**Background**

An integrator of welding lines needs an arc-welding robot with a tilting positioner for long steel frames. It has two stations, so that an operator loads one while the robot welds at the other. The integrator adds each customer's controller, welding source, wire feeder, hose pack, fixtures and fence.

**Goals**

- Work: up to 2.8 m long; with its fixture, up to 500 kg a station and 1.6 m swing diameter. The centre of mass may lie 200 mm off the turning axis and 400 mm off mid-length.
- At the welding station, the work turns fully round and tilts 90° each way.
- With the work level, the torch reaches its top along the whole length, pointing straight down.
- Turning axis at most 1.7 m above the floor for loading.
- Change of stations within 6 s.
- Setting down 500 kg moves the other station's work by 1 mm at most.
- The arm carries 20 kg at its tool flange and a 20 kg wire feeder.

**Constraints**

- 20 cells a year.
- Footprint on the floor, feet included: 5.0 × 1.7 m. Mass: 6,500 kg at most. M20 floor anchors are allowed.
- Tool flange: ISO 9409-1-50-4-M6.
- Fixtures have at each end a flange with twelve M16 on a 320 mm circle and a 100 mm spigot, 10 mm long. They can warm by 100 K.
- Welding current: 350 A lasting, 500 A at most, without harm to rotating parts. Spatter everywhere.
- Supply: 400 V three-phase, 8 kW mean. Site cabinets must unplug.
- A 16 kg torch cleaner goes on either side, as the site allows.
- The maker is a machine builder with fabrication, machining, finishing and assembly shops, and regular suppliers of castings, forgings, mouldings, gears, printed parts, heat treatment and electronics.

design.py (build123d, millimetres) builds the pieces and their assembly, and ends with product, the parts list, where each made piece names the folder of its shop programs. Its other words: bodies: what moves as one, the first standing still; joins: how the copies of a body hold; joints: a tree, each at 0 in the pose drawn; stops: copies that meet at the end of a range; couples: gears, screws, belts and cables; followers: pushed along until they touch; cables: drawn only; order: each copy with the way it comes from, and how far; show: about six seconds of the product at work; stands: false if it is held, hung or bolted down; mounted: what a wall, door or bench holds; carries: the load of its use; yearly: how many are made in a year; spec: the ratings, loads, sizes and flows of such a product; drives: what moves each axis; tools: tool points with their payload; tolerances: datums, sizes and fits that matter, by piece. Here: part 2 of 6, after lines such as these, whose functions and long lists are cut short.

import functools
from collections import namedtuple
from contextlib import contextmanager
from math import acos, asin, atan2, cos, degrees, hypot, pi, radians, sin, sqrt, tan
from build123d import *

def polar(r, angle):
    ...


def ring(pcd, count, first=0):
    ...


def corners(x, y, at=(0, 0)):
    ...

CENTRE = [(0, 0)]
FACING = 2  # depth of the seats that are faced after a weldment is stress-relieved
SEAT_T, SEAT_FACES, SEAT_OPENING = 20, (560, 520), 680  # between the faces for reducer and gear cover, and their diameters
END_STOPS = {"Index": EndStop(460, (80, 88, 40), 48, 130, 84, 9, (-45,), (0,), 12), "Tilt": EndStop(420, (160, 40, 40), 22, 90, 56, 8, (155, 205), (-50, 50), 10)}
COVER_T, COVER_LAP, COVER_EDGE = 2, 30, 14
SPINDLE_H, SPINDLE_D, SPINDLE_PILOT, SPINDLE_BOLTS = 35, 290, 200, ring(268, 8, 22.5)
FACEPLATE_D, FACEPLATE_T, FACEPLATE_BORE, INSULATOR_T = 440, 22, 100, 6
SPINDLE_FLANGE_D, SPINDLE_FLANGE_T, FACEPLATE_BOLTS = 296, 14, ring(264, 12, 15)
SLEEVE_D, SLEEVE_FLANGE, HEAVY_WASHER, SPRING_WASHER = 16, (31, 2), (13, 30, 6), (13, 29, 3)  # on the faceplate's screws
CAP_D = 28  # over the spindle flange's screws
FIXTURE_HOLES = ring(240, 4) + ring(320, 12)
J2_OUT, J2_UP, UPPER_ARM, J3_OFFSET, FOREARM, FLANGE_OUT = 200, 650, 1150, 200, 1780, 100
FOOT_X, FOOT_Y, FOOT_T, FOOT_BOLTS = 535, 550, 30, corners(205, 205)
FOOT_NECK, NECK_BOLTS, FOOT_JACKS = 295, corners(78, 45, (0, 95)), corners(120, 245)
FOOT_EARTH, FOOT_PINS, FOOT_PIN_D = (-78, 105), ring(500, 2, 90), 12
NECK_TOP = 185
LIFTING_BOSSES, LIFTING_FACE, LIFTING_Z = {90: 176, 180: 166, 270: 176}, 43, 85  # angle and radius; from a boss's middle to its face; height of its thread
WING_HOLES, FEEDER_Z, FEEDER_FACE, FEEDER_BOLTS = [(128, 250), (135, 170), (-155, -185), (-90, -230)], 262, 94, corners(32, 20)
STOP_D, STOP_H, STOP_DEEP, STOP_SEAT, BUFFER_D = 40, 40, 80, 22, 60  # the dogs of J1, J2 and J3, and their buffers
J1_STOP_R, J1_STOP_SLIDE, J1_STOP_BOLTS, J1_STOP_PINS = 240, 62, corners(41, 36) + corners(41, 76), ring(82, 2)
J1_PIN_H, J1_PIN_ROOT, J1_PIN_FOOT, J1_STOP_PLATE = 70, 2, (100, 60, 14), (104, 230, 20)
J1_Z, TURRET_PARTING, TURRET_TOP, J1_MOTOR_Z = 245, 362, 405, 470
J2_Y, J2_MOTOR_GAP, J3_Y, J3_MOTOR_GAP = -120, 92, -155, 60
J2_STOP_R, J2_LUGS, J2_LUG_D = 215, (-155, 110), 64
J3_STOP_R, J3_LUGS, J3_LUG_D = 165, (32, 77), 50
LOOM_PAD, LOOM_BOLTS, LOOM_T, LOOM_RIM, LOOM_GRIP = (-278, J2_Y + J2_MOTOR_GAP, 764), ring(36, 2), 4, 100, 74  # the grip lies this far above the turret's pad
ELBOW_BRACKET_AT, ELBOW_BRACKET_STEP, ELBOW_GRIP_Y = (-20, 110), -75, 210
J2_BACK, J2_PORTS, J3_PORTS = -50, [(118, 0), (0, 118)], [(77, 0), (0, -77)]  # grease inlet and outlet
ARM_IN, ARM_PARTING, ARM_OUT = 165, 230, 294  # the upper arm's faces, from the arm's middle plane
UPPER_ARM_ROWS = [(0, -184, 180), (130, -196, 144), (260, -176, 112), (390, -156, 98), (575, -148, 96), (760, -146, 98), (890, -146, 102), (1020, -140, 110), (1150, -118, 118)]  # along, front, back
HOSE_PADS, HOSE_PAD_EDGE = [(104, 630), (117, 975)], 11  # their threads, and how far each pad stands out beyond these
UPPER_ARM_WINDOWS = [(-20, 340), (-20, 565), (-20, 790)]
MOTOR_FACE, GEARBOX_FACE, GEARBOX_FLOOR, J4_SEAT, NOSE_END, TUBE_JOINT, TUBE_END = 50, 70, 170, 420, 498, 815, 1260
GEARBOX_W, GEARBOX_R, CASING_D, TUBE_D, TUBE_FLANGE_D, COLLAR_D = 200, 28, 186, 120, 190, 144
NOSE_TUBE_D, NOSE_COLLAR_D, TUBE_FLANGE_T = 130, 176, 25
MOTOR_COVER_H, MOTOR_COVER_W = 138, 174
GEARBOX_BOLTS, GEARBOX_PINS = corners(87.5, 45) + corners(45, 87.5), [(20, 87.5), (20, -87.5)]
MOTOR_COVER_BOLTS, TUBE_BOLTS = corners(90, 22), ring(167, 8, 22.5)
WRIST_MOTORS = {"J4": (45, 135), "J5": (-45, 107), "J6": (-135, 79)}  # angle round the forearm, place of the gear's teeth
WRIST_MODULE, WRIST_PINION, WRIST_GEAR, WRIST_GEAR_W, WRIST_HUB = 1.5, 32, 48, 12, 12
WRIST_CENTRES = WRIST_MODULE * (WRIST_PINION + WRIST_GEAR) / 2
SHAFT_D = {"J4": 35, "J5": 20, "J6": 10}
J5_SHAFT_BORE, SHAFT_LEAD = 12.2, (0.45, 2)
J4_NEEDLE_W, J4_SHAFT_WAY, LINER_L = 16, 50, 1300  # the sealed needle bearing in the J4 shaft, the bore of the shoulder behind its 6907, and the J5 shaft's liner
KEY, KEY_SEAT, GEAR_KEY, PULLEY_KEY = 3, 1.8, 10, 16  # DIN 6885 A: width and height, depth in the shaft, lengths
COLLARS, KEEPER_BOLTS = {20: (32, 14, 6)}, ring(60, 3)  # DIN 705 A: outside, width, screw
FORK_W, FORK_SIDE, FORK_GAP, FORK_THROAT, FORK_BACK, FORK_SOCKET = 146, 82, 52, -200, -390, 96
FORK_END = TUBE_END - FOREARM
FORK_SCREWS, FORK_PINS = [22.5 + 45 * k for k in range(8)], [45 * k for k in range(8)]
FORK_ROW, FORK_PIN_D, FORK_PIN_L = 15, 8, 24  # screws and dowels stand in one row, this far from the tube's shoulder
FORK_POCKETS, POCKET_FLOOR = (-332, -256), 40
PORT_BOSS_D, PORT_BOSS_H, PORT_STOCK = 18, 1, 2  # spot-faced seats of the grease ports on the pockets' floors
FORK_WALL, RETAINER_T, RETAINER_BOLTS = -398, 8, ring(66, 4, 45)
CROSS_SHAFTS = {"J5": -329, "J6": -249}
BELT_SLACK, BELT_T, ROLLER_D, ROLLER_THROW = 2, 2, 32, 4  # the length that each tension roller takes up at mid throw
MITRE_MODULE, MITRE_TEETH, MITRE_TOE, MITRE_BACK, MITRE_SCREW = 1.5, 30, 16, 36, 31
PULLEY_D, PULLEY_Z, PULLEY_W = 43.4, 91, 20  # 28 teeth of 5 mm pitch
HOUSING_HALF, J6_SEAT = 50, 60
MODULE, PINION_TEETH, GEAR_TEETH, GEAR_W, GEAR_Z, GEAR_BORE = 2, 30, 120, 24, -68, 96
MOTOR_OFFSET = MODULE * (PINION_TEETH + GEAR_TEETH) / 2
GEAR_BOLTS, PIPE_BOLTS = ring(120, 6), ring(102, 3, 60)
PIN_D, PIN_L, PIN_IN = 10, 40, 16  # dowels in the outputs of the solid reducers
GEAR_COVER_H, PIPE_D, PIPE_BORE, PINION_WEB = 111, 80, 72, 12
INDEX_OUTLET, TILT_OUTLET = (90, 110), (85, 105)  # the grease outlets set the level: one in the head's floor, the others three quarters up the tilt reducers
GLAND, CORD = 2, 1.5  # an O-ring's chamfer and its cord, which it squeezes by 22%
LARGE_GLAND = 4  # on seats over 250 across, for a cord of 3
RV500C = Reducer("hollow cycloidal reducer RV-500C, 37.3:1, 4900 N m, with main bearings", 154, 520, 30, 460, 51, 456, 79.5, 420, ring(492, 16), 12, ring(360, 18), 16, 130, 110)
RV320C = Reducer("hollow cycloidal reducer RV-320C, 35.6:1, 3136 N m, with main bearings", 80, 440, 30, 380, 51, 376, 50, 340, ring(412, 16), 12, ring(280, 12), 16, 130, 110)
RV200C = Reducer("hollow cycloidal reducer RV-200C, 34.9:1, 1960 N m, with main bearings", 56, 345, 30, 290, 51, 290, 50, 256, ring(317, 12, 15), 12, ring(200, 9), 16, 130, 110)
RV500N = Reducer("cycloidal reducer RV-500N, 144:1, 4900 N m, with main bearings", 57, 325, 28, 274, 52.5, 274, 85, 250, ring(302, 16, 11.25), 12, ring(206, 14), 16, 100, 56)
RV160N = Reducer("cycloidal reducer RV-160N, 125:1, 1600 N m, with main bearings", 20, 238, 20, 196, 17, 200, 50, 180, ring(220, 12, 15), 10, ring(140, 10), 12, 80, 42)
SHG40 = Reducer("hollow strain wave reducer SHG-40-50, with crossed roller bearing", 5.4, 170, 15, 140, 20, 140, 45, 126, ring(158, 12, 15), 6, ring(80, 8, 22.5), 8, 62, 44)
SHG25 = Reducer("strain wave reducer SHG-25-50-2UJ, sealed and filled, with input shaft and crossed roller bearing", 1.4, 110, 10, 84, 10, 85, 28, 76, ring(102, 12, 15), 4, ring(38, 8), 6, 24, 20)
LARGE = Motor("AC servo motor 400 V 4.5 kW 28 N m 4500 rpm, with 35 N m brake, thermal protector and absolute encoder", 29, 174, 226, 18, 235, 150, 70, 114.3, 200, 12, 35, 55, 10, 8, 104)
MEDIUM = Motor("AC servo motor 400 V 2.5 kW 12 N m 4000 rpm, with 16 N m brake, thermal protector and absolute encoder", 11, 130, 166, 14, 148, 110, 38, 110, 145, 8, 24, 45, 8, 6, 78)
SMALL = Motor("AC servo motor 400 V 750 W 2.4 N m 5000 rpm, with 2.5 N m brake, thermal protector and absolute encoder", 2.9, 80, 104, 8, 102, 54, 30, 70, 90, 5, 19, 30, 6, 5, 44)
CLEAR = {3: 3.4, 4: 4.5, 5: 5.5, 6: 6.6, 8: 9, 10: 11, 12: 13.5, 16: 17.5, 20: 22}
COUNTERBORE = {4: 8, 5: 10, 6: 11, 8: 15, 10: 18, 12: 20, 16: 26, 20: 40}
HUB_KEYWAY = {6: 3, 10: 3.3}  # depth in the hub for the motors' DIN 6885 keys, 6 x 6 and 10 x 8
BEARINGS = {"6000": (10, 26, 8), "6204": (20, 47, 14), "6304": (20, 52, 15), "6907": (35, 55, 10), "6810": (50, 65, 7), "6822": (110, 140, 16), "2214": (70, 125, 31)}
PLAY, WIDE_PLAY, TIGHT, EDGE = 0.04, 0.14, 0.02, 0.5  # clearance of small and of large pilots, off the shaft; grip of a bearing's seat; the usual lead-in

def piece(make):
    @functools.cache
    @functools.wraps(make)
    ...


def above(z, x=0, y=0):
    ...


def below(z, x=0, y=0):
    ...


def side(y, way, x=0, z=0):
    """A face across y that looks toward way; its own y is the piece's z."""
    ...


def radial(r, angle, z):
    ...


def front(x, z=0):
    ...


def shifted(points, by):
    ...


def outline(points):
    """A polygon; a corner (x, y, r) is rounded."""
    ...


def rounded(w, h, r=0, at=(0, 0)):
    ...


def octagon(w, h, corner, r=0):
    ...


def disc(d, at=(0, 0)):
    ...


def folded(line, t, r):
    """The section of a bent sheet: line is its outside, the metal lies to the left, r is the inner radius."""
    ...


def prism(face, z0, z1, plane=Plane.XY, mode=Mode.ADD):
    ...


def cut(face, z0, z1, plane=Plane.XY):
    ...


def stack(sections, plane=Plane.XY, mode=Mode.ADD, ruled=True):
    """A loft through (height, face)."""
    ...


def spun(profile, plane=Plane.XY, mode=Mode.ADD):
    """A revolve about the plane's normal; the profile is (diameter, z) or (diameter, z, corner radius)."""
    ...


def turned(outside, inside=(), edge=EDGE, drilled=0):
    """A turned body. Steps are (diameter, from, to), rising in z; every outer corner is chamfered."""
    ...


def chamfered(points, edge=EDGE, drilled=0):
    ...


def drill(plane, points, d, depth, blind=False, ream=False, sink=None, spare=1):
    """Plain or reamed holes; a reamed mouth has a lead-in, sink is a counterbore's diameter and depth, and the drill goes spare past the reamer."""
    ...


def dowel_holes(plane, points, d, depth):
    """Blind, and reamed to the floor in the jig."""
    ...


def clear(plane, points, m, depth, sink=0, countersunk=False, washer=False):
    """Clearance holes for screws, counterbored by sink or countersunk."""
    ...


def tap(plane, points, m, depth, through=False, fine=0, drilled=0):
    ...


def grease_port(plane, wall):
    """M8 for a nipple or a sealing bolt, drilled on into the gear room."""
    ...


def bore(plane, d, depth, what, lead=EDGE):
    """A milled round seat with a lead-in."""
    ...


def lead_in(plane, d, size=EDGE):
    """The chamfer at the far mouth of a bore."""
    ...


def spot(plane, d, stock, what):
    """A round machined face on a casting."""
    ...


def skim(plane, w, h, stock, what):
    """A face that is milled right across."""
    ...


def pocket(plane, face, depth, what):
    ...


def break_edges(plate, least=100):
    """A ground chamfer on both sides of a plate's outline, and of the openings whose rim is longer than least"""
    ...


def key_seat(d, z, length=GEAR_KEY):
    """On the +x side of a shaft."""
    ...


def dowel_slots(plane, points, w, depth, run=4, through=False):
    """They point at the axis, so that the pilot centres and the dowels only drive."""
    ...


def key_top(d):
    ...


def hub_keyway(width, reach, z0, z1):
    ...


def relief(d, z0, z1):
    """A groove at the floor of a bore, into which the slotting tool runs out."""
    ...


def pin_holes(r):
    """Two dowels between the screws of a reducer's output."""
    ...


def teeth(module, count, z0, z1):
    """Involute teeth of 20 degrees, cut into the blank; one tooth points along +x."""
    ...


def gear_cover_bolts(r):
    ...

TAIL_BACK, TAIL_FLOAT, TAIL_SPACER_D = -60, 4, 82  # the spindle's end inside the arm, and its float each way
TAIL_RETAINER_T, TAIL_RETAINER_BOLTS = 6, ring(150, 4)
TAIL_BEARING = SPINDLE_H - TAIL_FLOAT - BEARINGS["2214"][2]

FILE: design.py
@piece
def make_tail_retainer():
    with BuildPart() as plate:
        prism(disc(170), 0, TAIL_RETAINER_T)
        Hole((BEARINGS["2214"][1] - 8) / 2)
        clear(above(TAIL_RETAINER_T), TAIL_RETAINER_BOLTS, 6, TAIL_RETAINER_T)
    return plate.part


@piece
def make_tail_spindle():
    """Its nose is that of the turn reducer"""
    (d, _, w), face = BEARINGS["2214"], SPINDLE_H + RV160N.face
    with BuildPart() as spindle:
        turned([(d - 0.2, TAIL_BACK + 1, TAIL_BEARING - 2), (d, TAIL_BEARING - 1, TAIL_BEARING + w), (d + 14, TAIL_BEARING + w, face - 26), (RV160N.out, face - 26, face), (RV160N.pilot - PLAY, face, face + 6)])
        tap(above(face), RV160N.out_holes, RV160N.out_m, 26, through=True)
        dowel_holes(above(face), pin_holes(RV160N), PIN_D, PIN_IN + 1)
        tap(below(TAIL_BACK + 1), CENTRE, 16, 30)
    return spindle.part


@piece
def make_bearing_spacer():
    """Carries the end screw's pull to the bearing's inner ring"""
    with BuildPart() as spacer:
        turned([(TAIL_SPACER_D, TAIL_BACK, TAIL_BEARING)], [(BEARINGS["2214"][0], TAIL_BACK, TAIL_BEARING)])
    return spacer.part


@piece
def make_spindle_end_washer():
    with BuildPart() as washer:
        turned([(84, 0, 12)], [(CLEAR[16], 0, 12)])
    return washer.part


@piece
def make_spindle_flange():
    """Screwed steel on steel to the spindle; it carries the insulated joint out to a circle nearly twice as large"""
    t = SPINDLE_FLANGE_T
    with BuildPart() as flange:
        turned([(SPINDLE_FLANGE_D, 0, t), (RV160N.pilot - WIDE_PLAY, t, t + 6)], [(RV160N.pilot, 0, 7), (60, 7, t + 6)])
        clear(above(t), RV160N.out_holes, RV160N.out_m, t)
        drill(above(t), FACEPLATE_BOLTS, SLEEVE_D + 0.5, t)
        dowel_slots(above(t), pin_holes(RV160N), PIN_D + PLAY, t, through=True)
    return flange.part


@piece
def make_insulator():
    """Centres the faceplate and keeps the welding current out of the bearings."""
    with BuildPart() as insulator:
        turned([(SPINDLE_FLANGE_D, 0, INSULATOR_T), (FACEPLATE_BORE - WIDE_PLAY, INSULATOR_T, INSULATOR_T + 8)], [(RV160N.pilot, 0, 7), (30, 7, INSULATOR_T + 8)])
        drill(above(INSULATOR_T), RV160N.out_holes, 22, INSULATOR_T)
        drill(above(INSULATOR_T), FACEPLATE_BOLTS, SLEEVE_D + 0.5, INSULATOR_T)
    return insulator.part


@piece
def make_faceplate():
    with BuildPart() as plate:
        prism(disc(FACEPLATE_D), 0, FACEPLATE_T)
        break_edges(plate)
        bore(above(FACEPLATE_T), FACEPLATE_BORE, FACEPLATE_T, "centring bore")
        drill(above(FACEPLATE_T), RV160N.out_holes, CAP_D - 3, FACEPLATE_T, sink=(CAP_D, 11))
        tap(above(FACEPLATE_T), FACEPLATE_BOLTS, 12, FACEPLATE_T, through=True)
        tap(above(FACEPLATE_T), FIXTURE_HOLES, 16, FACEPLATE_T, through=True)
    return plate.part


# ================================================================ Hollow drives: J1, index and tilt
def pinion(motor, module, count, shank, z0, z1):
    """Keyed on the motor's shaft and drawn against its end; z = 0 is the motor's flange."""
    seat, head, reach = motor.shaft_l + PINION_WEB, COUNTERBORE[motor.end_m], motor.shaft / 2 + HUB_KEYWAY[motor.key]
    with BuildPart() as gear:
        turned([(shank, 6, z0), (module * (count + 2), z0, z1)], [(motor.shaft, 6, motor.shaft_l), (CLEAR[motor.end_m], motor.shaft_l, seat)] + [(head, seat, z1)] * (z1 > seat), drilled=head)
        relief(motor.shaft + 8, motor.shaft_l - 4, motor.shaft_l)
        teeth(module, count, z0, z1)
        hub_keyway(motor.key, reach, 6, motor.shaft_l - 4)
    return gear.part


@piece
def make_positioner_pinion():
    top = GEAR_COVER_H + SEAT_T + GEAR_Z
    return pinion(LARGE, MODULE, PINION_TEETH, 52, top - GEAR_W - 2, top + 4)


@piece
def make_j1_pinion():
    top = J1_MOTOR_Z - J1_Z + GEAR_Z
    return pinion(LARGE, MODULE, PINION_TEETH, 52, top - GEAR_W - 2, top + 2)


@piece
def make_centre_gear():
    with BuildPart() as gear:
        turned([(MODULE * (GEAR_TEETH + 2), GEAR_Z - GEAR_W, GEAR_Z)], [(GEAR_BORE, GEAR_Z - GEAR_W, GEAR_Z)])
        clear(below(GEAR_Z - GEAR_W), GEAR_BOLTS, 8, GEAR_W, sink=10)
        teeth(MODULE, GEAR_TEETH, GEAR_Z - GEAR_W, GEAR_Z)
    return gear.part


@piece
def make_cable_pipe():
    """Leads the cables through the gear case and the reducer."""
    with BuildPart() as pipe:
        turned([(116, -6, 0), (PIPE_D - PLAY, 0, 166)], [(PIPE_BORE, -6, 166)], edge=1)
        clear(below(-6), PIPE_BOLTS, 5, 6)
    return pipe.part


@functools.cache
def gear_cover_skin(d):
    """d is the reducer's spigot; z = 0 is the face on the seat, and the motor stands on +z."""
    with BuildPart() as cover:
        spun([(0, -3), (d + 54, -3), (d + 53, 18, 3), (d + 16, 18, 8), (d + 13, 45, 8), (d - 80, 84, 12), (126, 84, 6), (124, GEAR_COVER_H + 3), (0, GEAR_COVER_H + 3)])
        stack([(-3, octagon(184, 184, 16)), (GEAR_COVER_H + 3, octagon(178, 178, 15))], above(0, MOTOR_OFFSET))
        stack([(70, rounded(70, 104, at=(50, 0))), (GEAR_COVER_H + 3, rounded(70, 100, at=(50, 0)))])
    return cover.part


@functools.cache
def gear_cover_room(d):
    with BuildPart() as room:
        spun([(0, -3), (d - 6, -3), (d - 8, 37, 8), (d - 92, 75, 10), (74, 75), (70, 140), (0, 140)])
        spun([(0, 36), (64, 36), (106, 48), (101, 140), (0, 140)], above(0, MOTOR_OFFSET))
    return room.part


def cover_ports(r):
    """Grease inlet and outlet; under the index reducer the second is the drain."""
    return [above(84, *at) for at in ((0, -110), TILT_OUTLET if r is RV320C else (0, 110))]


def gear_cover(r):
    top, motor = above(GEAR_COVER_H), above(GEAR_COVER_H, MOTOR_OFFSET)
    with BuildPart() as cover:
        add(gear_cover_skin(r.spigot))
        add(gear_cover_room(r.spigot), mode=Mode.SUBTRACT)
        skim(below(0, 12), r.d + 30, r.d, 3, "joint face")
        bore(below(0), r.spigot, 33, "register on the reducer", lead=LARGE_GLAND)
        skim(above(GEAR_COVER_H, 90), 320, 190, 3, "motor and pipe faces")
        bore(below(75), PIPE_D, GEAR_COVER_H - 72, "pipe seat")
        lead_in(top, PIPE_D, GLAND)
        bore(motor, LARGE.pilot, 8, "motor pilot", lead=GLAND)
        tap(motor, ring(LARGE.pcd, 4, 45), LARGE.m, 21)
        tap(top, PIPE_BOLTS, 5, 13)
        for port in cover_ports(r):
            grease_port(port, 9)
        clear(above(45), gear_cover_bolts(r), 10, 45, sink=29)
    return cover.part


@piece
def make_gear_cover():
    return gear_cover(RV320C)


@piece
def make_index_gear_cover():
    return gear_cover(RV500C)


# ================================================================ End stops
# Tilt: the loaded beam brings 1.5 kJ at 75 degrees a second; in 12 degrees the brake takes 1.0 kJ and the buffer 0.8, at 36 kN.
# Index: in 14 degrees brake and buffer take 2.3 kJ, at 31 kN. That is the loaded head at 45 degrees a second, which the stop circuit doesn't allow near the ends.
def stop_block(axis, drilled):
    """x is radial, y stands up from the weld, and z = 0 is the face for the buffer."""
    stop = END_STOPS[axis]
    w, h, t = stop.block
    with BuildPart() as block:
        prism(rounded(w, h, at=(0, h / 2)), -t, 0)
        if drilled:
            clear(above(0), [(x, stop.middle) for x in stop.screws], stop.m, t)
    return block.part


@piece
def make_index_dog():
    return stop_block("Index", False)


@piece
def make_index_buffer_block():
    return stop_block("Index", True)


@piece
def make_tilt_dog():
    return stop_block("Tilt", False)


@piece
def make_tilt_buffer_block():
    return stop_block("Tilt", True)


@piece
def make_stop_dog():
    """For J1, J2 and J3. It stands two diameters deep in a bored socket, and its screw only keeps it in; J2's drive and weight, 46 kN, bend it with 230 MPa.
    It yields from 140 kN, before socket or lug: a runaway at full speed bends it by about 17 mm, and it is then replaced."""
    with BuildPart() as dog:
        turned([(STOP_D - PLAY, -STOP_DEEP, STOP_H)], [(CLEAR[12], -STOP_DEEP, STOP_SEAT), (COUNTERBORE[12], STOP_SEAT, STOP_H)], edge=1, drilled=COUNTERBORE[12])
    return dog.part


def stop_socket(plane):
    bore(plane, STOP_D, STOP_DEEP, "socket of the stop dog")
    tap(plane.offset(-STOP_DEEP), CENTRE, 12, 21)


# ================================================================ Arm castings, with their machining stock
DRAFT = tan(radians(1.5))


def inset(points, by):
    """An anticlockwise polygon, drawn in on all sides."""
    out = []
    for before, p, after in zip([points[-1], *points], points, [*points[1:], points[0]]):
        a, b = (Vector(*p[:2]) - Vector(*before[:2])).normalized(), (Vector(*after[:2]) - Vector(*p[:2])).normalized()
        move = Vector(0, 0, 1).cross(a + b) * (by / (1 + a.dot(b)))
        out.append((p[0] + move.X, p[1] + move.Y, *p[2:]))
    return out


def drafted(points, *heights, parting, plane=Plane.XY, mode=Mode.ADD, draft=DRAFT):
    """A pad whose outline is given at the parting, and which draws away from it."""
    stack([(z, outline(inset(points, abs(z - parting) * draft))) for z in heights], plane, mode)


def box_points(w, h, r, at=(0, 0)):
    return [(*p, r) for p in corners(w / 2, h / 2, at)]


def waisted(x0, x1, y0, y1, mid, r):
    """A rounded section that is widest on the parting line y = mid."""
    up, down = (y1 - mid) * DRAFT, (mid - y0) * DRAFT
    return outline([(x1, mid), (x1 - up, y1, r), (x0 + up, y1, r), (x0, mid), (x0 + down, y0, r), (x1 - down, y0, r)])


@functools.cache
def foot_skin():
    with BuildPart() as foot:
        x, y = FOOT_X / 2, FOOT_Y / 2
        drafted([(s * u, s * v, 25) for s in (1, -1) for u, v in ((x, 60 - y), (x, y - 60), (x - 60, y), (60 - x, y))], -3, FOOT_T, parting=-3)
        spun([(0, 10), (436, 10), (434, FOOT_T + 2), (392, FOOT_T + 4, 18), (384, 165, 40), (366, 195), (364, 216), (338, 216), (334, 198), (0, 198)])
        drafted(box_points(200, 204, 8, (FOOT_NECK - 92, 0)), -3, NECK_TOP, parting=-3)
        cut(rounded(240, 400), 3, 20, front(FOOT_NECK))
        for angle, r in LIFTING_BOSSES.items():
            spun([(0, 10), (104, 10), (94, 145, 38), (0, 145)], above(0, *polar(r, angle)))
        for angle in range(45, 360, 90):  # ribs toward the bolts
            stack([(10, rounded(100, 26, 9, (200, 0))), (170, rounded(44, 18, 7, (172, 0)))], Plane.XY.rotated((0, 0, angle)))
    return foot.part


@functools.cache
def foot_room():
    with BuildPart() as room:
        spun([(0, -3), (356, -3), (346, 162, 25), (116, 162), (112, 230), (0, 230)])
        prism(rounded(110, 110, 25, (0, 95)), 100, FOOT_NECK + 20, front(0))
    return room.part


J1_STOP = above(NECK_TOP - FACING, J1_STOP_R)


@piece
def make_arm_foot():
    seat = J1_Z - RV200C.face
    with BuildPart() as foot:
        add(foot_skin())
        add(foot_room(), mode=Mode.SUBTRACT)
        skim(below(0, 18), 580, 556, 3, "sole")
        tap(below(0), FOOT_JACKS, 12, FOOT_T, through=True)  # for jacking screws
        dowel_holes(below(0), FOOT_PINS[:1], FOOT_PIN_D + PLAY, PIN_IN + 2)
        dowel_slots(below(0), FOOT_PINS[1:], FOOT_PIN_D + PLAY, PIN_IN + 2)
        spot(below(seat - 30), 236, 3, "seat of the screw heads")
        clear(below(seat - 30), RV200C.out_holes, RV200C.out_m, 33)
        spot(above(seat + 18), 370, 3, "rim")
        bore(above(seat + 18), 342, 18, "reducer face")
        bore(above(seat), RV200C.pilot, 30, "reducer pilot")
        clear(above(FOOT_T), FOOT_BOLTS, 20, FOOT_T, sink=2)
        skim(front(FOOT_NECK, 92), 210, 192, 3, "face for the connector box")
        tap(front(FOOT_NECK), [*NECK_BOLTS, FOOT_EARTH], 8, 18)
        _, w, t = J1_PIN_FOOT
        pocket(J1_STOP.offset(FACING), rounded(128, 250, 11, (11, 0)), FACING, "face for the J1 stop")
        pocket(J1_STOP, rounded(w + 0.4, 230, 11), t + 0.3, "track of the J1 stop")
        tap(J1_STOP, J1_STOP_BOLTS, 10, 22)
        dowel_holes(J1_STOP, J1_STOP_PINS, FOOT_PIN_D, PIN_L - PIN_IN)
        for angle, r in LIFTING_BOSSES.items():  # for three M16 swivel lifting eyes
            face = radial(r + LIFTING_FACE, angle, LIFTING_Z)
            spot(face, 44, 8, "face for a lifting eye")
            tap(face, CENTRE, 16, 27)
    return foot.part


J1_PIN_TURNED = chamfered([(J1_PIN_FOOT[0], 0), (J1_PIN_FOOT[0], J1_PIN_FOOT[2]), (STOP_D, J1_PIN_FOOT[2], J1_PIN_ROOT), (STOP_D, J1_PIN_H), (0, J1_PIN_H), (0, 0)], 1)


@piece
def make_j1_stop_pin():
    """The turret's dog pushes it to either end of the plate's slot, so that J1 stops just past a full turn. It bears 350 kN, twice what bends the dog"""
    d, w, t = J1_PIN_FOOT
    with BuildPart() as pin:
        spun(J1_PIN_TURNED)
        for way in (1, -1):
            pocket(below(0), rounded(32, d + 20, 11, (way * (w / 2 + 16), 0)), t + 1, "flat")
    return pin.part


@piece
def make_j1_stop_plate():
    *size, t = J1_STOP_PLATE
    play = J1_PIN_ROOT + 0.5
    with BuildPart() as plate:
        with BuildSketch():
            RectangleRounded(*size, 8)
            SlotCenterToCenter(2 * (J1_STOP_SLIDE - play), STOP_D + 2 * play, rotation=90, mode=Mode.SUBTRACT)
        extrude(amount=t)
        for way in (1, -1):  # room for the pin's root
            lead_in(below(0, 0, way * (J1_STOP_SLIDE - play)), STOP_D + 2 * play, J1_PIN_ROOT)
        clear(above(t), J1_STOP_BOLTS, 10, t, sink=10)
        drill(above(t), J1_STOP_PINS, FOOT_PIN_D + PLAY, t, ream=True)
    return plate.part


J1_MOTOR = above(J1_MOTOR_Z, 0, MOTOR_OFFSET)
LOOM_SEAT = side(LOOM_PAD[1], 1, *LOOM_PAD[::2])
TURRET_PORTS = [radial(177.2, 150, 305), above(TURRET_TOP + 3, 105, -10), *(side(J2_BACK, 1, -J2_OUT - x, J2_UP + z) for x, z in J2_PORTS)]  # grease in and out, J1 and J2


@functools.cache
def turret_web():
    """The wall that rises to the J2 barrel."""
    mid = TURRET_PARTING
    with BuildPart() as wall:
        prism(outline([(-268, 335, 15), (-60, 335), (-58, mid - 5), (134, mid - 5), (134, mid), (126, 528, 25), (50, 545, 40), (30, 600, 25), (-40, 625), (-350, 625), (-350, 470, 150)]), 50, 140, side(0, -1))
        prism(outline([(-128, 330), (-79, 330), (-78, mid), (-85, 630), (-122, 630), (-129, mid)]), -400, 200, front(0), Mode.INTERSECT)
    return wall.part


@functools.cache
def turret_skin():
    mid = TURRET_PARTING
    with BuildPart() as turret:
        spun([(0, J1_Z - 3), (350, J1_Z - 3), (356, 345, 6), (388, 347, 4), (390, mid), (388, 377, 4), (336, 379, 5), (330, TURRET_TOP + 3, 8), (0, TURRET_TOP + 3)])
        drafted([(0, 0), (168, 20), (156, 262, 20), (120, 294, 10), (50, 294, 10), (-70, 170)], mid - 18, mid, mid + 18, parting=mid)  # wings for transport brackets
        drafted([(0, 0), (-176, -40), (-186, -205, 20), (-80, -268, 20), (-36, -170)], mid - 18, mid, mid + 18, parting=mid)
        drafted(box_points(184, 184, 26, (0, MOTOR_OFFSET)), mid - 20, mid, J1_MOTOR_Z + 3, parting=mid)
        spun([(0, 282), (106, 282, 14), (112, mid), (0, mid)], above(0, 0, MOTOR_OFFSET))
        drafted(box_points(50, 76, 8, (172, 0)), 285, mid, parting=mid, plane=Plane.XY.rotated((0, 0, -35)))  # lug for the pin that sets the zero
        drafted(box_points(124, 96, 40, (16 - J1_STOP_R, 0)), J1_Z - 3, mid, parting=mid)  # lug for the J1 dog
        spun([(0, -72), (68, -72), (64, 3), (0, 3)], LOOM_SEAT)  # pad for the loom's bracket
        add(turret_web())
        for angle in J2_LUGS:  # the ends of J2's travel
            lug = side(0, -1, *shifted([polar(J2_STOP_R, 90 - angle)], (-J2_OUT, J2_UP))[0])
            spun([(0, 90), (J2_LUG_D + 2, 90), (J2_LUG_D - 1, STOP_H - J2_Y, 5), (0, STOP_H - J2_Y)], lug)
        spun([(0, -J2_BACK), (290, -J2_BACK, 6), (349, 88, 12), (352, 124), (0, 124)], side(0, -1, -J2_OUT, J2_UP))
        stack([(mid, rounded(200, 130, 20, (-165, -25))), (J2_UP - 95, rounded(194, 71, 10, (-J2_OUT, -54.5))), (J2_UP + 92, rounded(184, 66, 10, (-J2_OUT, -57)))])
    return turret.part

@functools.cache
def turret_room():
    with BuildPart() as room:
        spun([(0, J1_Z - 3), (280, J1_Z - 3), (272, 384, 12), (72, 384), (68, 430), (0, 430)])
        spun([(0, 299), (76, 299, 6), (80, 352), (104, 372), (100, 500), (0, 500)], above(0, 0, MOTOR_OFFSET))
        drafted(box_points(108, 108, 16, (0, MOTOR_OFFSET)), TURRET_PARTING + 2, J1_MOTOR_Z - 16, parting=TURRET_PARTING)  # evens out the corners of the motor's boss
    return room.part


@functools.cache
def turret_lug_rooms():
    """Cored holes in the J1 lug; the outer one is bored for the dog"""
    with BuildPart() as rooms:
        for r, top in ((J1_STOP_R, J1_Z + STOP_DEEP - 4), (190, TURRET_PARTING - 30)):
            spun([(0, J1_Z - 3), (32, J1_Z - 3), (28, top, 6), (0, top)], above(0, -r))
    return rooms.part


@functools.cache
def turret_barrel_room():
    with BuildPart() as room:
        spun([(0, 70), (260, 70, 6), (264, 130), (0, 130)], side(0, -1, -J2_OUT, J2_UP))
    return room.part


@functools.cache
def turret_pocket():
    with BuildPart() as room:  # under the J2 motor
        drafted([(-250, 384, 12), (-185, 384, 12), (-170, 416, 12), (-100, 416, 12), (-108, 490, 16), (-200, 470, 30), (-272, 484, 16)], -60, 98, parting=-60, plane=side(0, -1))
    return room.part


@piece
def make_turret():
    reducer, motor = side(J2_Y, -1, -J2_OUT, J2_UP), side(J2_Y + J2_MOTOR_GAP, 1, -J2_OUT, J2_UP)
    with BuildPart() as turret:
        add(turret_skin())
        add([turret_room(), turret_lug_rooms(), turret_barrel_room(), turret_pocket()], mode=Mode.SUBTRACT)
        spot(below(J1_Z), 356, 3, "J1 reducer face")
        bore(below(J1_Z), RV200C.spigot, RV200C.back + 1, "J1 reducer seat", lead=LARGE_GLAND)
        tap(below(J1_Z), RV200C.holes, RV200C.m, 24)
        spot(below(J1_Z, 16 - J1_STOP_R), 140, 3, "J1 dog face")
        stop_socket(below(J1_Z, -J1_STOP_R))
        tap(above(TURRET_PARTING + 18), WING_HOLES, 16, 36, through=True)
        dowel_holes(radial(196, -35, 320), [(0, 16)], 12, 14)
        spot(above(TURRET_TOP), 118, J1_MOTOR_Z + 3 - TURRET_TOP, "pipe face")
        bore(below(384), PIPE_D, 25, "pipe seat")
        lead_in(above(TURRET_TOP), PIPE_D, GLAND)
        tap(above(TURRET_TOP), [(-y, x) for x, y in PIPE_BOLTS], 5, 13)
        for port, wall in zip(TURRET_PORTS, (40, 24, 16, 16)):
            grease_port(port, wall)
        spot(J1_MOTOR, 244, 3, "J1 motor face")
        bore(J1_MOTOR, LARGE.pilot, 8, "J1 motor pilot", lead=GLAND)
        tap(J1_MOTOR, ring(LARGE.pcd, 4, 45), LARGE.m, 21)
        spot(reducer, 358, 10, "J2 reducer face")
        bore(reducer, RV500N.spigot, RV500N.back + 2, "J2 reducer seat", lead=LARGE_GLAND)
        tap(reducer, RV500N.holes, RV500N.m, 26)
        pocket(motor.offset(16), rounded(230, 200, 11, (0, 8)), 16, "J2 motor face")
        spot(LOOM_SEAT, 70, 3, "face for the loom's bracket")
        tap(LOOM_SEAT, LOOM_BOLTS, 8, 15)
        skim(side(292, 1, 85, TURRET_PARTING), 90, 40, 4, "gate")
        bore(reducer.offset(-RV500N.back - 2), LARGE.pilot, 40, "J2 motor pilot")
        lead_in(motor, LARGE.pilot, GLAND)
        tap(motor, ring(LARGE.pcd, 4, 45), LARGE.m, 21)
    return turret.part


@piece
def make_loom_bracket():
    """Grips the arm's loom above the J2 motor, where its bow begins; z = 0 is the turret's pad"""
    half = LOOM_RIM / 2
    with BuildPart() as bracket:
        prism(outline([(-32, -16, 8), (32, -16, 8), (half, 30, 20), (half, LOOM_GRIP + half, 40), (-half, LOOM_GRIP + half, 40), (-half, 30, 20)]), 0, LOOM_T)
        cut(disc(PIPE_BORE, (0, LOOM_GRIP)), 0, LOOM_T)
        clear(above(LOOM_T), LOOM_BOLTS, 8, LOOM_T)
    return bracket.part


DOG_FACE, HUB_COVER_Z, HUB_COVER_SCREWS, HUB_CAP_T = ARM_IN + 5, 262, ring(54, 3, 90), 6
HUB_GRIP = 28  # under the screws of J2 and J3
ARM_STOPS = (J2_STOP_R, UPPER_ARM - J3_STOP_R)  # the dogs of J2 and J3


def arm_section(row, wall=0):
    along, x0, x1 = row
    return -along, waisted(x0 + wall, x1 - wall, ARM_IN + 7 + wall, ARM_OUT - 10 - wall, ARM_PARTING, 44 - wall)


@functools.cache
def upper_arm_skin():
    """y runs from J2 to J3; z is the distance from the arm's middle plane."""
    elbow, seat = above(0, 0, UPPER_ARM), RV500N.face - J2_Y
    with BuildPart() as arm:
        stack([arm_section(row) for row in UPPER_ARM_ROWS], side(0, -1), ruled=False)
        drafted(box_points(112, 960, 10, (-12, 580)), ARM_OUT - 16, ARM_OUT - 2, parting=ARM_OUT - 16, draft=0.3)  # raised band
        spun([(0, ARM_IN), (386, ARM_IN, 10), (392, ARM_PARTING), (386, ARM_OUT, 26), (0, ARM_OUT)])
        spun([(0, ARM_IN + 24), (260, ARM_IN + 24, 6), (264, ARM_PARTING), (258, ARM_OUT, 18), (0, ARM_OUT)], elbow)
        for x, along in HOSE_PADS:  # pads for a hose pack's clamps
            drafted(box_points(4 * HOSE_PAD_EDGE, 60, 10, (x - HOSE_PAD_EDGE, along)), ARM_PARTING - 24, ARM_PARTING, ARM_PARTING + 24, parting=ARM_PARTING)
        for along in ARM_STOPS:
            spun([(0, DOG_FACE - 3), (62, DOG_FACE - 3), (68, 190), (0, 190)], above(0, 0, along))
        spun([(0, HUB_COVER_Z + 3), (110, HUB_COVER_Z + 3), (130, 248, 8), (288, 248, 10), (304, ARM_OUT + 1), (0, ARM_OUT + 1)], mode=Mode.SUBTRACT)
        spun([(0, HUB_COVER_Z + 3), (80, HUB_COVER_Z + 3), (96, 248, 6), (184, 248, 8), (212, ARM_OUT + 1), (0, ARM_OUT + 1)], elbow, Mode.SUBTRACT)
        spun([(0, 150), (358, 150), (350, 228, 10), (292, 228, 8), (284, seat - 3), (92, seat - 3), (84, 226, 8), (0, 226)], mode=Mode.SUBTRACT)
        spun([(0, 150), (290, 150), (252, ARM_IN + 25), (214, ARM_IN + 25), (210, seat - 3), (72, seat - 3), (64, 226, 8), (0, 226)], elbow, Mode.SUBTRACT)
    return arm.part


@functools.cache
def upper_arm_room():
    with BuildPart() as room:
        stack([arm_section(row, 9) for row in UPPER_ARM_ROWS], side(0, -1), ruled=False)
        prism(outline([(-220, 100), (0, 214, 190), (170, 126), (170, 1060), (0, 1000, 200), (-220, 1080)]), 0, ARM_OUT, mode=Mode.INTERSECT)
        for along in ARM_STOPS:
            spun([(0, 150), (92, 150), (86, ARM_PARTING), (92, ARM_OUT), (0, ARM_OUT)], above(0, 0, along), Mode.SUBTRACT)
        for at in UPPER_ARM_WINDOWS:
            spun([(0, ARM_IN - 40), (84, ARM_IN - 40), (90, 200), (0, 200)], above(0, *at))
    return room.part


@functools.cache
def stop_room(along):
    """The cored hole that is bored for a dog"""
    top = DOG_FACE + STOP_DEEP - 4
    with BuildPart() as room:
        spun([(0, DOG_FACE - 3), (STOP_D - 6, DOG_FACE - 3), (STOP_D - 9, top, 6), (0, top)], above(0, 0, along))
    return room.part


@piece
def make_upper_arm():
    seat, floor = RV500N.face - J2_Y, 248
    with BuildPart() as arm:
        add(upper_arm_skin())
        add([upper_arm_room(), *map(stop_room, ARM_STOPS)], mode=Mode.SUBTRACT)
        for along, reducer in ((0, RV500N), (UPPER_ARM, RV160N)):
            spot(above(HUB_COVER_Z, 0, along), 120, 3, "face for the hub cover")
            tap(above(HUB_COVER_Z, 0, along), HUB_COVER_SCREWS, 6, 12)
            spot(below(seat, 0, along), reducer.body + 4, 3, "reducer face")
            bore(below(seat, 0, along), reducer.pilot, 8, "reducer pilot")
            clear(above(floor, 0, along), reducer.out_holes, reducer.out_m, floor - seat, sink=floor - seat - HUB_GRIP, washer=True)
            dowel_slots(below(seat, 0, along), [(x, -y) for x, y in pin_holes(reducer)], PIN_D + PLAY, PIN_L - PIN_IN + 1)
        tap(above(ARM_PARTING + 24), HOSE_PADS, 8, 48, through=True)
        for along in ARM_STOPS:
            spot(below(DOG_FACE, 0, along), 66, DOG_FACE - ARM_IN, "face for the stop")
            stop_socket(below(DOG_FACE, 0, along))
    return arm.part


def hub_cover(d):
    with BuildPart() as lid:
        prism(disc(d), 0, COVER_T)
        with Locations(HUB_COVER_SCREWS):
            Hole(7 / 2)
    return lid.part


@piece
def make_j2_hub_cover():
    return hub_cover(288)


@piece
def make_j3_hub_cover():
    return hub_cover(188)


def hub_cap(d, tongue, angles):
    """The raised middle of a hub's cover, under its screws."""
    with BuildPart() as cap:
        prism(disc(d), 0, HUB_CAP_T)
        for angle in angles:
            prism(rounded(tongue, 30, 12, (tongue / 2, 0)), 0, HUB_CAP_T, Plane.XY.rotated((0, 0, angle)))
        with Locations(HUB_COVER_SCREWS):
            Hole(7 / 2)
    return cap.part


@piece
def make_j2_hub_cap():
    return hub_cap(120, 138, (168, 50))


@piece
def make_j3_hub_cap():
    return hub_cap(80, 88, (168, 50))


# The elbow, forearm and their shafts: z runs along the forearm from the J3 axis, x is up.
@functools.cache
def elbow_gear_case():
    half = GEARBOX_W / 2
    with BuildPart() as case:
        prism(waisted(-half - 2, half + 2, -half, half, 0, GEARBOX_R), 50, 220)
        prism(outline([(-half - 1, GEARBOX_FACE - 2), (0, GEARBOX_FACE - 5), (half + 1, GEARBOX_FACE - 2), (half + 1, 184, 20), (0, 196), (-half - 1, 184, 20)]), -150, 150, front(0), Mode.INTERSECT)
    return case.part


@functools.cache
def elbow_skin():
    with BuildPart() as elbow:
        add(elbow_gear_case())
        spun([(0, 150), (194, 150), (178, 240, 80), (172, 368, 20), (CASING_D, 388, 10), (CASING_D, J4_SEAT + 2), (0, J4_SEAT + 5)])
        for way in (1, -1):  # pads for a wire feeder
            spun([(0, 20), (140, 20), (130, 104, 8), (104, 104, 3), (98, 96, 3), (0, 96)], side(0, way, 0, FEEDER_Z))
        spun([(0, -J3_Y - J3_MOTOR_GAP - 3), (196, -J3_Y - J3_MOTOR_GAP - 3), (198, 102), (252, 120), (249, 3 - J3_Y), (0, 3 - J3_Y)], side(0, -1, -J3_OFFSET))
        stack([(96, outline([(-250, -40, 10), (-114, -25, 8), (-110, 76, 8), (74, 78, 12), (74, 130, 12), (-80, 196, 20), (-232, 116, 10)])),
               (148, outline([(-240, -30, 10), (-135, -15, 8), (-126, 66, 8), (-84, 88, 12), (-84, 116, 12), (-122, 150, 20), (-226, 104, 10)]))], side(0, -1))
        drafted([(-190, 104, 8), (-60, 100, 8), (-50, 238, 8), (-190, 146, 20)], -30, 0, 102, parting=0, plane=side(0, -1))
        for angle in J3_LUGS:  # the ends of J3's travel
            spun([(0, 104), (J3_LUG_D + 2, 104), (J3_LUG_D - 0.5, -J3_Y, 3), (0, -J3_Y)], side(0, -1, *shifted([polar(J3_STOP_R, angle)], (-J3_OFFSET, 0))[0]))
        spun([(0, -J3_Y - 17), (186, -J3_Y - 17, 4), (190, 4 - J3_Y), (0, 4 - J3_Y)], side(0, -1, -J3_OFFSET), Mode.SUBTRACT)
    return elbow.part


@functools.cache
def elbow_room():
    with BuildPart() as room:
        prism(waisted(-77, 77, -76, 76, 0, 28), GEARBOX_FACE - 10, GEARBOX_FLOOR)
        spun([(0, 160), (42, 160), (42, 188), (144, 188, 12), (148, 362, 10), (130, 384), (130, J4_SEAT + 50), (0, J4_SEAT + 53)])
        prism(outline([(-172, 118, 8), (-60, 116), (-60, 164), (-84, 164, 4), (-92, 192, 8), (-172, 140, 8)]), -14, 90, side(0, -1))
    return room.part


@functools.cache
def elbow_barrel_room():
    with BuildPart() as room:
        spun([(0, 80), (104, 80), (100, 180), (0, 180)], side(0, -1, -J3_OFFSET))
    return room.part


ELBOW_PORTS = [side(J3_Y + J3_MOTOR_GAP, 1, -J3_OFFSET - x, z) for x, z in J3_PORTS]
ELBOW_BRACKET = side(GEARBOX_W / 2, 1, *ELBOW_BRACKET_AT)
J4_PORTS = [radial(CASING_D / 2, angle, J4_SEAT - SHG40.back - 6) for angle in (90, 180)]


def gear_screw(axis):
    return WRIST_MOTORS[axis][1] + WRIST_GEAR_W + WRIST_HUB / 2


@piece
def make_elbow_housing():
    reducer, motor = side(J3_Y, -1, -J3_OFFSET), side(J3_Y + J3_MOTOR_GAP, 1, -J3_OFFSET)
    _, seat, width = BEARINGS["6907"]
    with BuildPart() as elbow:
        add(elbow_skin())
        add([elbow_room(), elbow_barrel_room()], mode=Mode.SUBTRACT)
        spot(reducer, 256, 3, "J3 reducer face")
        bore(reducer, RV160N.spigot, RV160N.back + 3, "J3 reducer seat", lead=GLAND)
        bore(reducer.offset(-RV160N.back - 3), MEDIUM.pilot, 44, "J3 motor pilot")
        tap(reducer, RV160N.holes, RV160N.m, 20)
        spot(motor, 170, 3, "J3 motor face")
        lead_in(motor, MEDIUM.pilot, GLAND)
        for port in ELBOW_PORTS:
            grease_port(port, 40)
        tap(motor, ring(MEDIUM.pcd, 4, 45), MEDIUM.m, 20)
        for way in (1, -1):
            pad = side(way * FEEDER_FACE, way, 0, FEEDER_Z)
            spot(pad, 92, 3, "face for the wire feeder")
            tap(pad, FEEDER_BOLTS, 8, 16)
        tap(ELBOW_BRACKET, LOOM_BOLTS, 8, 14)
        spot(above(J4_SEAT), CASING_D + 4, 6, "J4 reducer face")
        bore(above(J4_SEAT), SHG40.spigot, SHG40.back + 2, "J4 reducer seat", lead=GLAND)
        tap(above(J4_SEAT), SHG40.holes, SHG40.m, 15)
        for port in J4_PORTS:
            grease_port(port, 28)
        pocket(below(GEARBOX_FACE - 6), rounded(GEARBOX_W + 6, GEARBOX_W + 2, GEARBOX_R), 6, "gear case face")
        bore(below(GEARBOX_FLOOR), seat - TIGHT, width + 1, "J4 shaft bearing seat")
        bore(below(GEARBOX_FLOOR + width + 1), J4_SHAFT_WAY, 8, "way for the J4 shaft, clear of the inner ring", lead=0)
        tap(below(GEARBOX_FACE), GEARBOX_BOLTS, 6, 15)
        drill(below(GEARBOX_FACE), GEARBOX_PINS, 6, 10, blind=True, ream=True)
        skim(radial(GEARBOX_W / 2, 0, 130), 140, GEARBOX_W, 5, "top of the gear case")
        for axis in WRIST_MOTORS:  # grease plugs, through which the gears' set screws are reached
            tap(radial(GEARBOX_W / 2, 0, gear_screw(axis)), CENTRE, 8, 25, through=True)
    return elbow.part


@piece
def make_elbow_loom_bracket():
    """Grips the loom on the J3 axis, beyond the motor"""
    (x, z), half, foot, step = ELBOW_BRACKET_AT, LOOM_RIM / 2, GEARBOX_W / 2, ELBOW_BRACKET_STEP
    end, middle = -J3_OFFSET - half, (foot + ELBOW_GRIP_Y) / 2
    with BuildPart() as bracket:
        prism(folded([(step, middle), (step, foot), (x + 32, foot)], LOOM_T, LOOM_T + 1), z - 35, z + 35)
        prism(folded([(step + LOOM_T, middle), (step + LOOM_T, ELBOW_GRIP_Y), (end, ELBOW_GRIP_Y)], LOOM_T, LOOM_T + 1), -half, z + 35)
        prism(outline([(x + 32, z + 35), (step - 60, z + 35, 20), (end, 30, 20), (end, -half, 30), (half - J3_OFFSET, -half, 30), (step - 30, z - 35, 10), (x + 32, z - 35)]),
              -ELBOW_GRIP_Y, -foot, side(0, -1), Mode.INTERSECT)
        cut(disc(PIPE_BORE), -LOOM_T, 0, side(ELBOW_GRIP_Y, 1, -J3_OFFSET))
        clear(ELBOW_BRACKET.offset(LOOM_T), LOOM_BOLTS, 8, LOOM_T)
    return bracket.part


@piece
def make_wrist_motor_plate():
    back = below(MOTOR_FACE)
    with BuildPart() as plate:
        prism(rounded(GEARBOX_W, GEARBOX_W, GEARBOX_R), MOTOR_FACE, GEARBOX_FACE)
        for angle, _ in WRIST_MOTORS.values():
            seat = below(MOTOR_FACE, *polar(WRIST_CENTRES, angle))
            bore(seat, SMALL.pilot, GEARBOX_FACE - MOTOR_FACE, "motor pilot", lead=GLAND)
            tap(seat, ring(SMALL.pcd, 4, 45), SMALL.m, 12)
        clear(back, GEARBOX_BOLTS, 6, GEARBOX_FACE - MOTOR_FACE, sink=7)
        drill(back, GEARBOX_PINS, 6.02, GEARBOX_FACE - MOTOR_FACE, ream=True)
        tap(back, MOTOR_COVER_BOLTS, 4, 10)
    return plate.part


COVER_LEAD = side(MOTOR_COVER_W / 2, 1, -42, -35)  # where the cables enter the motor cover's far side


@piece
def make_wrist_motor_cover():
    back, wall = MOTOR_FACE - MOTOR_COVER_H, 3
    with BuildPart() as hood:
        prism(rounded(GEARBOX_W - 2, MOTOR_COVER_W, 14), back, MOTOR_FACE)
        fillet(hood.edges().group_by(Axis.Z)[0], 6)
        cut(rounded(GEARBOX_W - 2 - 2 * wall, MOTOR_COVER_W - 2 * wall, 14 - wall), back + wall, MOTOR_FACE)
        for at in MOTOR_COVER_BOLTS:
            prism(disc(14, at), back + wall, MOTOR_FACE)
        clear(below(back), MOTOR_COVER_BOLTS, 4, MOTOR_COVER_H, sink=MOTOR_COVER_H - 5)
        cut(disc(PIPE_BORE), -wall, 0, COVER_LEAD)
    return hood.part


def wrist_pinion(axis):
    z = WRIST_MOTORS[axis][1] - MOTOR_FACE
    return pinion(SMALL, WRIST_MODULE, WRIST_PINION, 36, z - 1, z + WRIST_GEAR_W + 1)


def wrist_gear(axis):
    d, z = SHAFT_D[axis], WRIST_MOTORS[axis][1]
    hub = z + WRIST_GEAR_W
    with BuildPart() as gear:
        turned([(WRIST_MODULE * (WRIST_GEAR + 2), z, hub), (54, hub, hub + WRIST_HUB)], [(d + 0.02, z, hub + WRIST_HUB)])
        hub_keyway(KEY, key_top(d) + 0.2, z, hub + WRIST_HUB)
        tap(radial(27, 0, gear_screw(axis)), CENTRE, 6, 28 - d / 2, through=True)
        teeth(WRIST_MODULE, WRIST_GEAR, z, hub)
    return gear.part


@piece
def make_j4_pinion():
    return wrist_pinion("J4")


@piece
def make_j5_pinion():
    return wrist_pinion("J5")


@piece
def make_j6_pinion():
    return wrist_pinion("J6")


@piece
def make_j4_gear():
    return wrist_gear("J4")


@piece
def make_j5_gear():
    return wrist_gear("J5")


@piece
def make_j6_gear():
    return wrist_gear("J6")


WAVE_HUB, WAVE_BOLTS = J4_SEAT - SHG40.back - 12, ring(56, 6)
SHAFT_ENDS = {"J4": WAVE_HUB, "J5": FOREARM + CROSS_SHAFTS["J5"] - MITRE_TOE, "J6": FOREARM + FORK_THROAT - 6}


def shaft_start(axis):
    return WRIST_MOTORS[axis][1] - 1


J4_NEEDLE_SEAT = shaft_start("J4") + J4_NEEDLE_W + 1


@piece
def make_j4_shaft():
    start, shoulder = shaft_start("J4"), GEARBOX_FLOOR + BEARINGS["6907"][2] + 1
    with BuildPart() as shaft:
        turned([(SHAFT_D["J4"], start, shoulder), (39, shoulder, WAVE_HUB - 8), (68, WAVE_HUB - 8, WAVE_HUB), (32 - PLAY, WAVE_HUB, WAVE_HUB + 4)],
               [(26 - TIGHT, start, J4_NEEDLE_SEAT), (23, J4_NEEDLE_SEAT, WAVE_HUB + 4)])
        key_seat(SHAFT_D["J4"], gear_screw("J4"))
        clear(above(WAVE_HUB), WAVE_BOLTS, 4, 8)
    return shaft.part


def long_shaft(axis, bore_d=0):
    d, start, end, (lead, length) = SHAFT_D[axis], shaft_start(axis), SHAFT_ENDS[axis], SHAFT_LEAD
    with BuildPart() as shaft:
        spun([(bore_d, start), (d - 2 * lead, start), (d, start + length), (d, end - length), (d - 2 * lead, end), (bore_d, end)])
        for z in (gear_screw(axis), FOREARM + CROSS_SHAFTS[axis] - MITRE_SCREW):
            key_seat(d, z)
        for face in (below(start), above(end)) if bore_d else ():  # seats of the needle bearings
            drill(face, CENTRE, 14 - TIGHT, 11, ream=True)
    return shaft.part


@piece
def make_j5_shaft():
    return long_shaft("J5", J5_SHAFT_BORE)


@piece
def make_j6_shaft():
    return long_shaft("J6")


ROOT_END, ROOT_WALL, ROOT_D, ROOT_BORE, NOSE_BORE = J4_SEAT + SHG40.face, 16, 108, 94, 114
ROOT_FLANGE = TUBE_JOINT - TUBE_FLANGE_T
NOSE_TIP = ROOT_FLANGE - 1
J4_BEARING = NOSE_TIP - BEARINGS["6822"][2]
NOSE_WAIST = [(NOSE_TUBE_D + 10, NOSE_END + 4), (NOSE_TUBE_D, NOSE_END + 16), (NOSE_TUBE_D, NOSE_TIP - 40)]  # as cast


@piece
def make_j4_nose():
    """Covers the J4 reducer, and reaches on to carry the forearm in a second bearing, which relieves the reducer's of the tilting moment."""
    flange, seat = J4_SEAT + SHG40.flange, BEARINGS["6822"][1]
    outside = [(CASING_D, J4_SEAT + 1), (CASING_D, NOSE_END, 0), (NOSE_WAIST[0][0], NOSE_END), *NOSE_WAIST, (NOSE_COLLAR_D, NOSE_TIP - 25), (NOSE_COLLAR_D, NOSE_TIP)]
    inside = [(seat, NOSE_TIP), (seat, J4_BEARING - 1), (NOSE_BORE, J4_BEARING - 1, 0), (NOSE_BORE, ROOT_END + 3, 0),
              (SHG40.body + 2, ROOT_END + 3), (SHG40.body + 2, flange), (SHG40.d + PLAY, flange), (SHG40.d + PLAY, J4_SEAT + 1)]
    with BuildPart() as nose:
        spun([p[:2] for p in chamfered(outside + inside)])
        clear(below(flange), SHG40.holes, SHG40.m, NOSE_END - flange)
        drill(above(NOSE_TIP), SHG40.holes, COUNTERBORE[SHG40.m], 40)  # for these screws and their key
    return nose.part


@piece
def make_forearm_root():
    """Turns inside the J4 nose; only its flange shows."""
    seat = BEARINGS["6822"][0]
    with BuildPart() as tube:
        spun(chamfered([(ROOT_D, ROOT_END), (ROOT_D, J4_BEARING - 3), (seat + TIGHT, J4_BEARING), (seat + TIGHT, NOSE_TIP), (seat + 8, NOSE_TIP), (seat + 8, ROOT_FLANGE), (TUBE_FLANGE_D - 8, ROOT_FLANGE), (TUBE_FLANGE_D, ROOT_FLANGE + 4),
                        (TUBE_FLANGE_D, TUBE_JOINT), (100, TUBE_JOINT), (100, TUBE_JOINT - 8), (ROOT_BORE, TUBE_JOINT - 8), (ROOT_BORE, ROOT_END + ROOT_WALL), (SHG40.pilot, ROOT_END + ROOT_WALL), (SHG40.pilot, ROOT_END)]))
        clear(below(ROOT_END), SHG40.out_holes, SHG40.out_m, ROOT_WALL)
        tap(above(TUBE_JOINT), TUBE_BOLTS, 10, TUBE_FLANGE_T, through=True)
    return tube.part


@functools.cache
def forearm_tube_room():
    with BuildPart() as room:
        spun([(0, TUBE_JOINT - 50), (40, TUBE_JOINT - 49), (40, TUBE_JOINT + 20), (102, TUBE_JOINT + 20, 10), (102, TUBE_END - 35, 15), (74, TUBE_END - 10, 15), (74, TUBE_END + 80), (0, TUBE_END + 82)])
    return room.part


@piece
def make_forearm_tube():
    _, seat, width = BEARINGS["6204"]
    back, end = TUBE_JOINT - 6, TUBE_END + 28
    with BuildPart() as tube:
        spun(chamfered([(100 - PLAY, back), (100 - PLAY, TUBE_JOINT), (TUBE_FLANGE_D, TUBE_JOINT), (TUBE_FLANGE_D, TUBE_JOINT + 22), (TUBE_FLANGE_D - 6, TUBE_JOINT + 25), (COLLAR_D, TUBE_JOINT + 25),
                        (COLLAR_D, TUBE_JOINT + 50), (TUBE_D, TUBE_JOINT + 62), (TUBE_D, TUBE_END), (FORK_SOCKET - PLAY, TUBE_END), (FORK_SOCKET - PLAY, end), (0, end), (0, back + width), (seat - TIGHT, back + width), (seat - TIGHT, back)]))
        add(forearm_tube_room(), mode=Mode.SUBTRACT)
        clear(below(TUBE_JOINT), TUBE_BOLTS, 10, 25)
        tap(below(back), KEEPER_BOLTS, 6, 11)
        for angle in FORK_SCREWS:
            tap(radial(FORK_SOCKET / 2, angle, TUBE_END + FORK_ROW), CENTRE, 6, 12, through=True)
        for angle in FORK_PINS:
            drill(radial(FORK_SOCKET / 2, angle, TUBE_END + FORK_ROW), CENTRE, FORK_PIN_D, 12, ream=True)
    return tube.part


# ================================================================ Wrist: z runs along the forearm from the wrist centre, y is the J5 axis
FORK_SECTIONS = Plane((0, 0, 0), (0, 1, 0), (0, 0, 1))
FORK_FLARE = [(-488, 126, 126, 58), (-462, 146, 129, 52), (-436, 178, 136, 40), (-412, 208, 143, 26), (FORK_BACK + 5, 228, FORK_W + 1, 16)]  # along, across the covers, width, corner
FORK_PORTS = [radial(POCKET_FLOOR + PORT_BOSS_H, angle, z) for angle, z in zip((0, 180), FORK_POCKETS)]  # grease in and out


def wrist_outline(less=0):
    """The side of the wrist: x across, y along the forearm."""
    r = FORK_W / 2 - less
    with BuildSketch() as sketch:
        with BuildLine():
            FilletPolyline((r, 0), (r, FORK_BACK + 1), (-r, FORK_BACK + 1), (-r, 0), radius=14)
            ThreePointArc((-r, 0), (0, r), (r, 0))
        make_face()
    return sketch.face()


@functools.cache
def fork_cheeks():
    half = FORK_W / 2
    with BuildPart() as cheeks:
        prism(waisted(-FORK_SIDE - 4, FORK_SIDE + 4, -half - 1, half + 1, 0, 2), FORK_BACK - 4, half + 1, FORK_SECTIONS)
        with BuildSketch(side(0, -1)):
            with Locations((0, -300)):
                SlotCenterToCenter(600, FORK_W, rotation=90)
        extrude(amount=100, both=True, mode=Mode.INTERSECT)
        drafted(box_points(2 * FORK_GAP, 400, 24, (0, FORK_THROAT + 200)), -80, 0, 80, parting=0, plane=front(0), mode=Mode.SUBTRACT, draft=-DRAFT)
        for way in (1, -1):
            for z in FORK_POCKETS:
                drafted(box_points(84, 60, 12, (0, z)), *sorted((way * POCKET_FLOOR, way * 80)), parting=way * POCKET_FLOOR, plane=front(0), mode=Mode.SUBTRACT, draft=-2 * DRAFT)
    return cheeks.part


@functools.cache
def fork_skin():
    with BuildPart() as fork:
        stack([(z, waisted(-w / 2, w / 2, -h / 2, h / 2, 0, r)) for z, w, h, r in FORK_FLARE], FORK_SECTIONS, ruled=False)
        for way in (1, -1):  # draft on the shoulders
            cut(outline([(0, FORK_BACK + 4), (way * 80, FORK_BACK + 1.5), (way * 80, FORK_BACK + 9), (0, FORK_BACK + 9)]), -130, 130, side(0, -1))
        spun([(0, FORK_END - 5), (TUBE_D + 1, FORK_END - 2), (TUBE_D + 1, -484), (0, -484)])
        add(fork_cheeks())
        for port in FORK_PORTS:
            spun([(0, -PORT_BOSS_H - 1), (PORT_BOSS_D + 1, -PORT_BOSS_H - 1), (PORT_BOSS_D - 1, PORT_STOCK), (0, PORT_STOCK)], port)
    return fork.part


@functools.cache
def fork_room():
    with BuildPart() as room:
        spun([(0, FORK_END - 62), (88, FORK_END - 60), (88, FORK_END + 36), (106, FORK_END + 60, 20), (116, FORK_WALL, 14), (44, FORK_WALL), (44, -362), (58, -362, 4), (58, -222, 6), (0, -222)])
        for way, z in zip((1, -1), CROSS_SHAFTS.values()):
            spun([(0, 0), (42, 0), (42, FORK_SIDE + 40), (0, FORK_SIDE + 41)], side(0, way, 0, z))
    return room.part


J5_SEAT = HOUSING_HALF + SHG25.face
J5_SHAFT_BEARING, J6_SHAFT_BEARING = CROSS_SHAFTS["J5"] - MITRE_BACK - 3, FORK_THROAT - 14  # their shoulders
HOUSING_PORTS = [radial(HOUSING_HALF, angle, 30) for angle in (0, 180)]


def roller_place(centres):
    """Midway along a belt, on its back"""
    return PULLEY_D / 2 + BELT_T + ROLLER_D / 2 - round(sqrt(centres * BELT_SLACK / 2)), -centres / 2
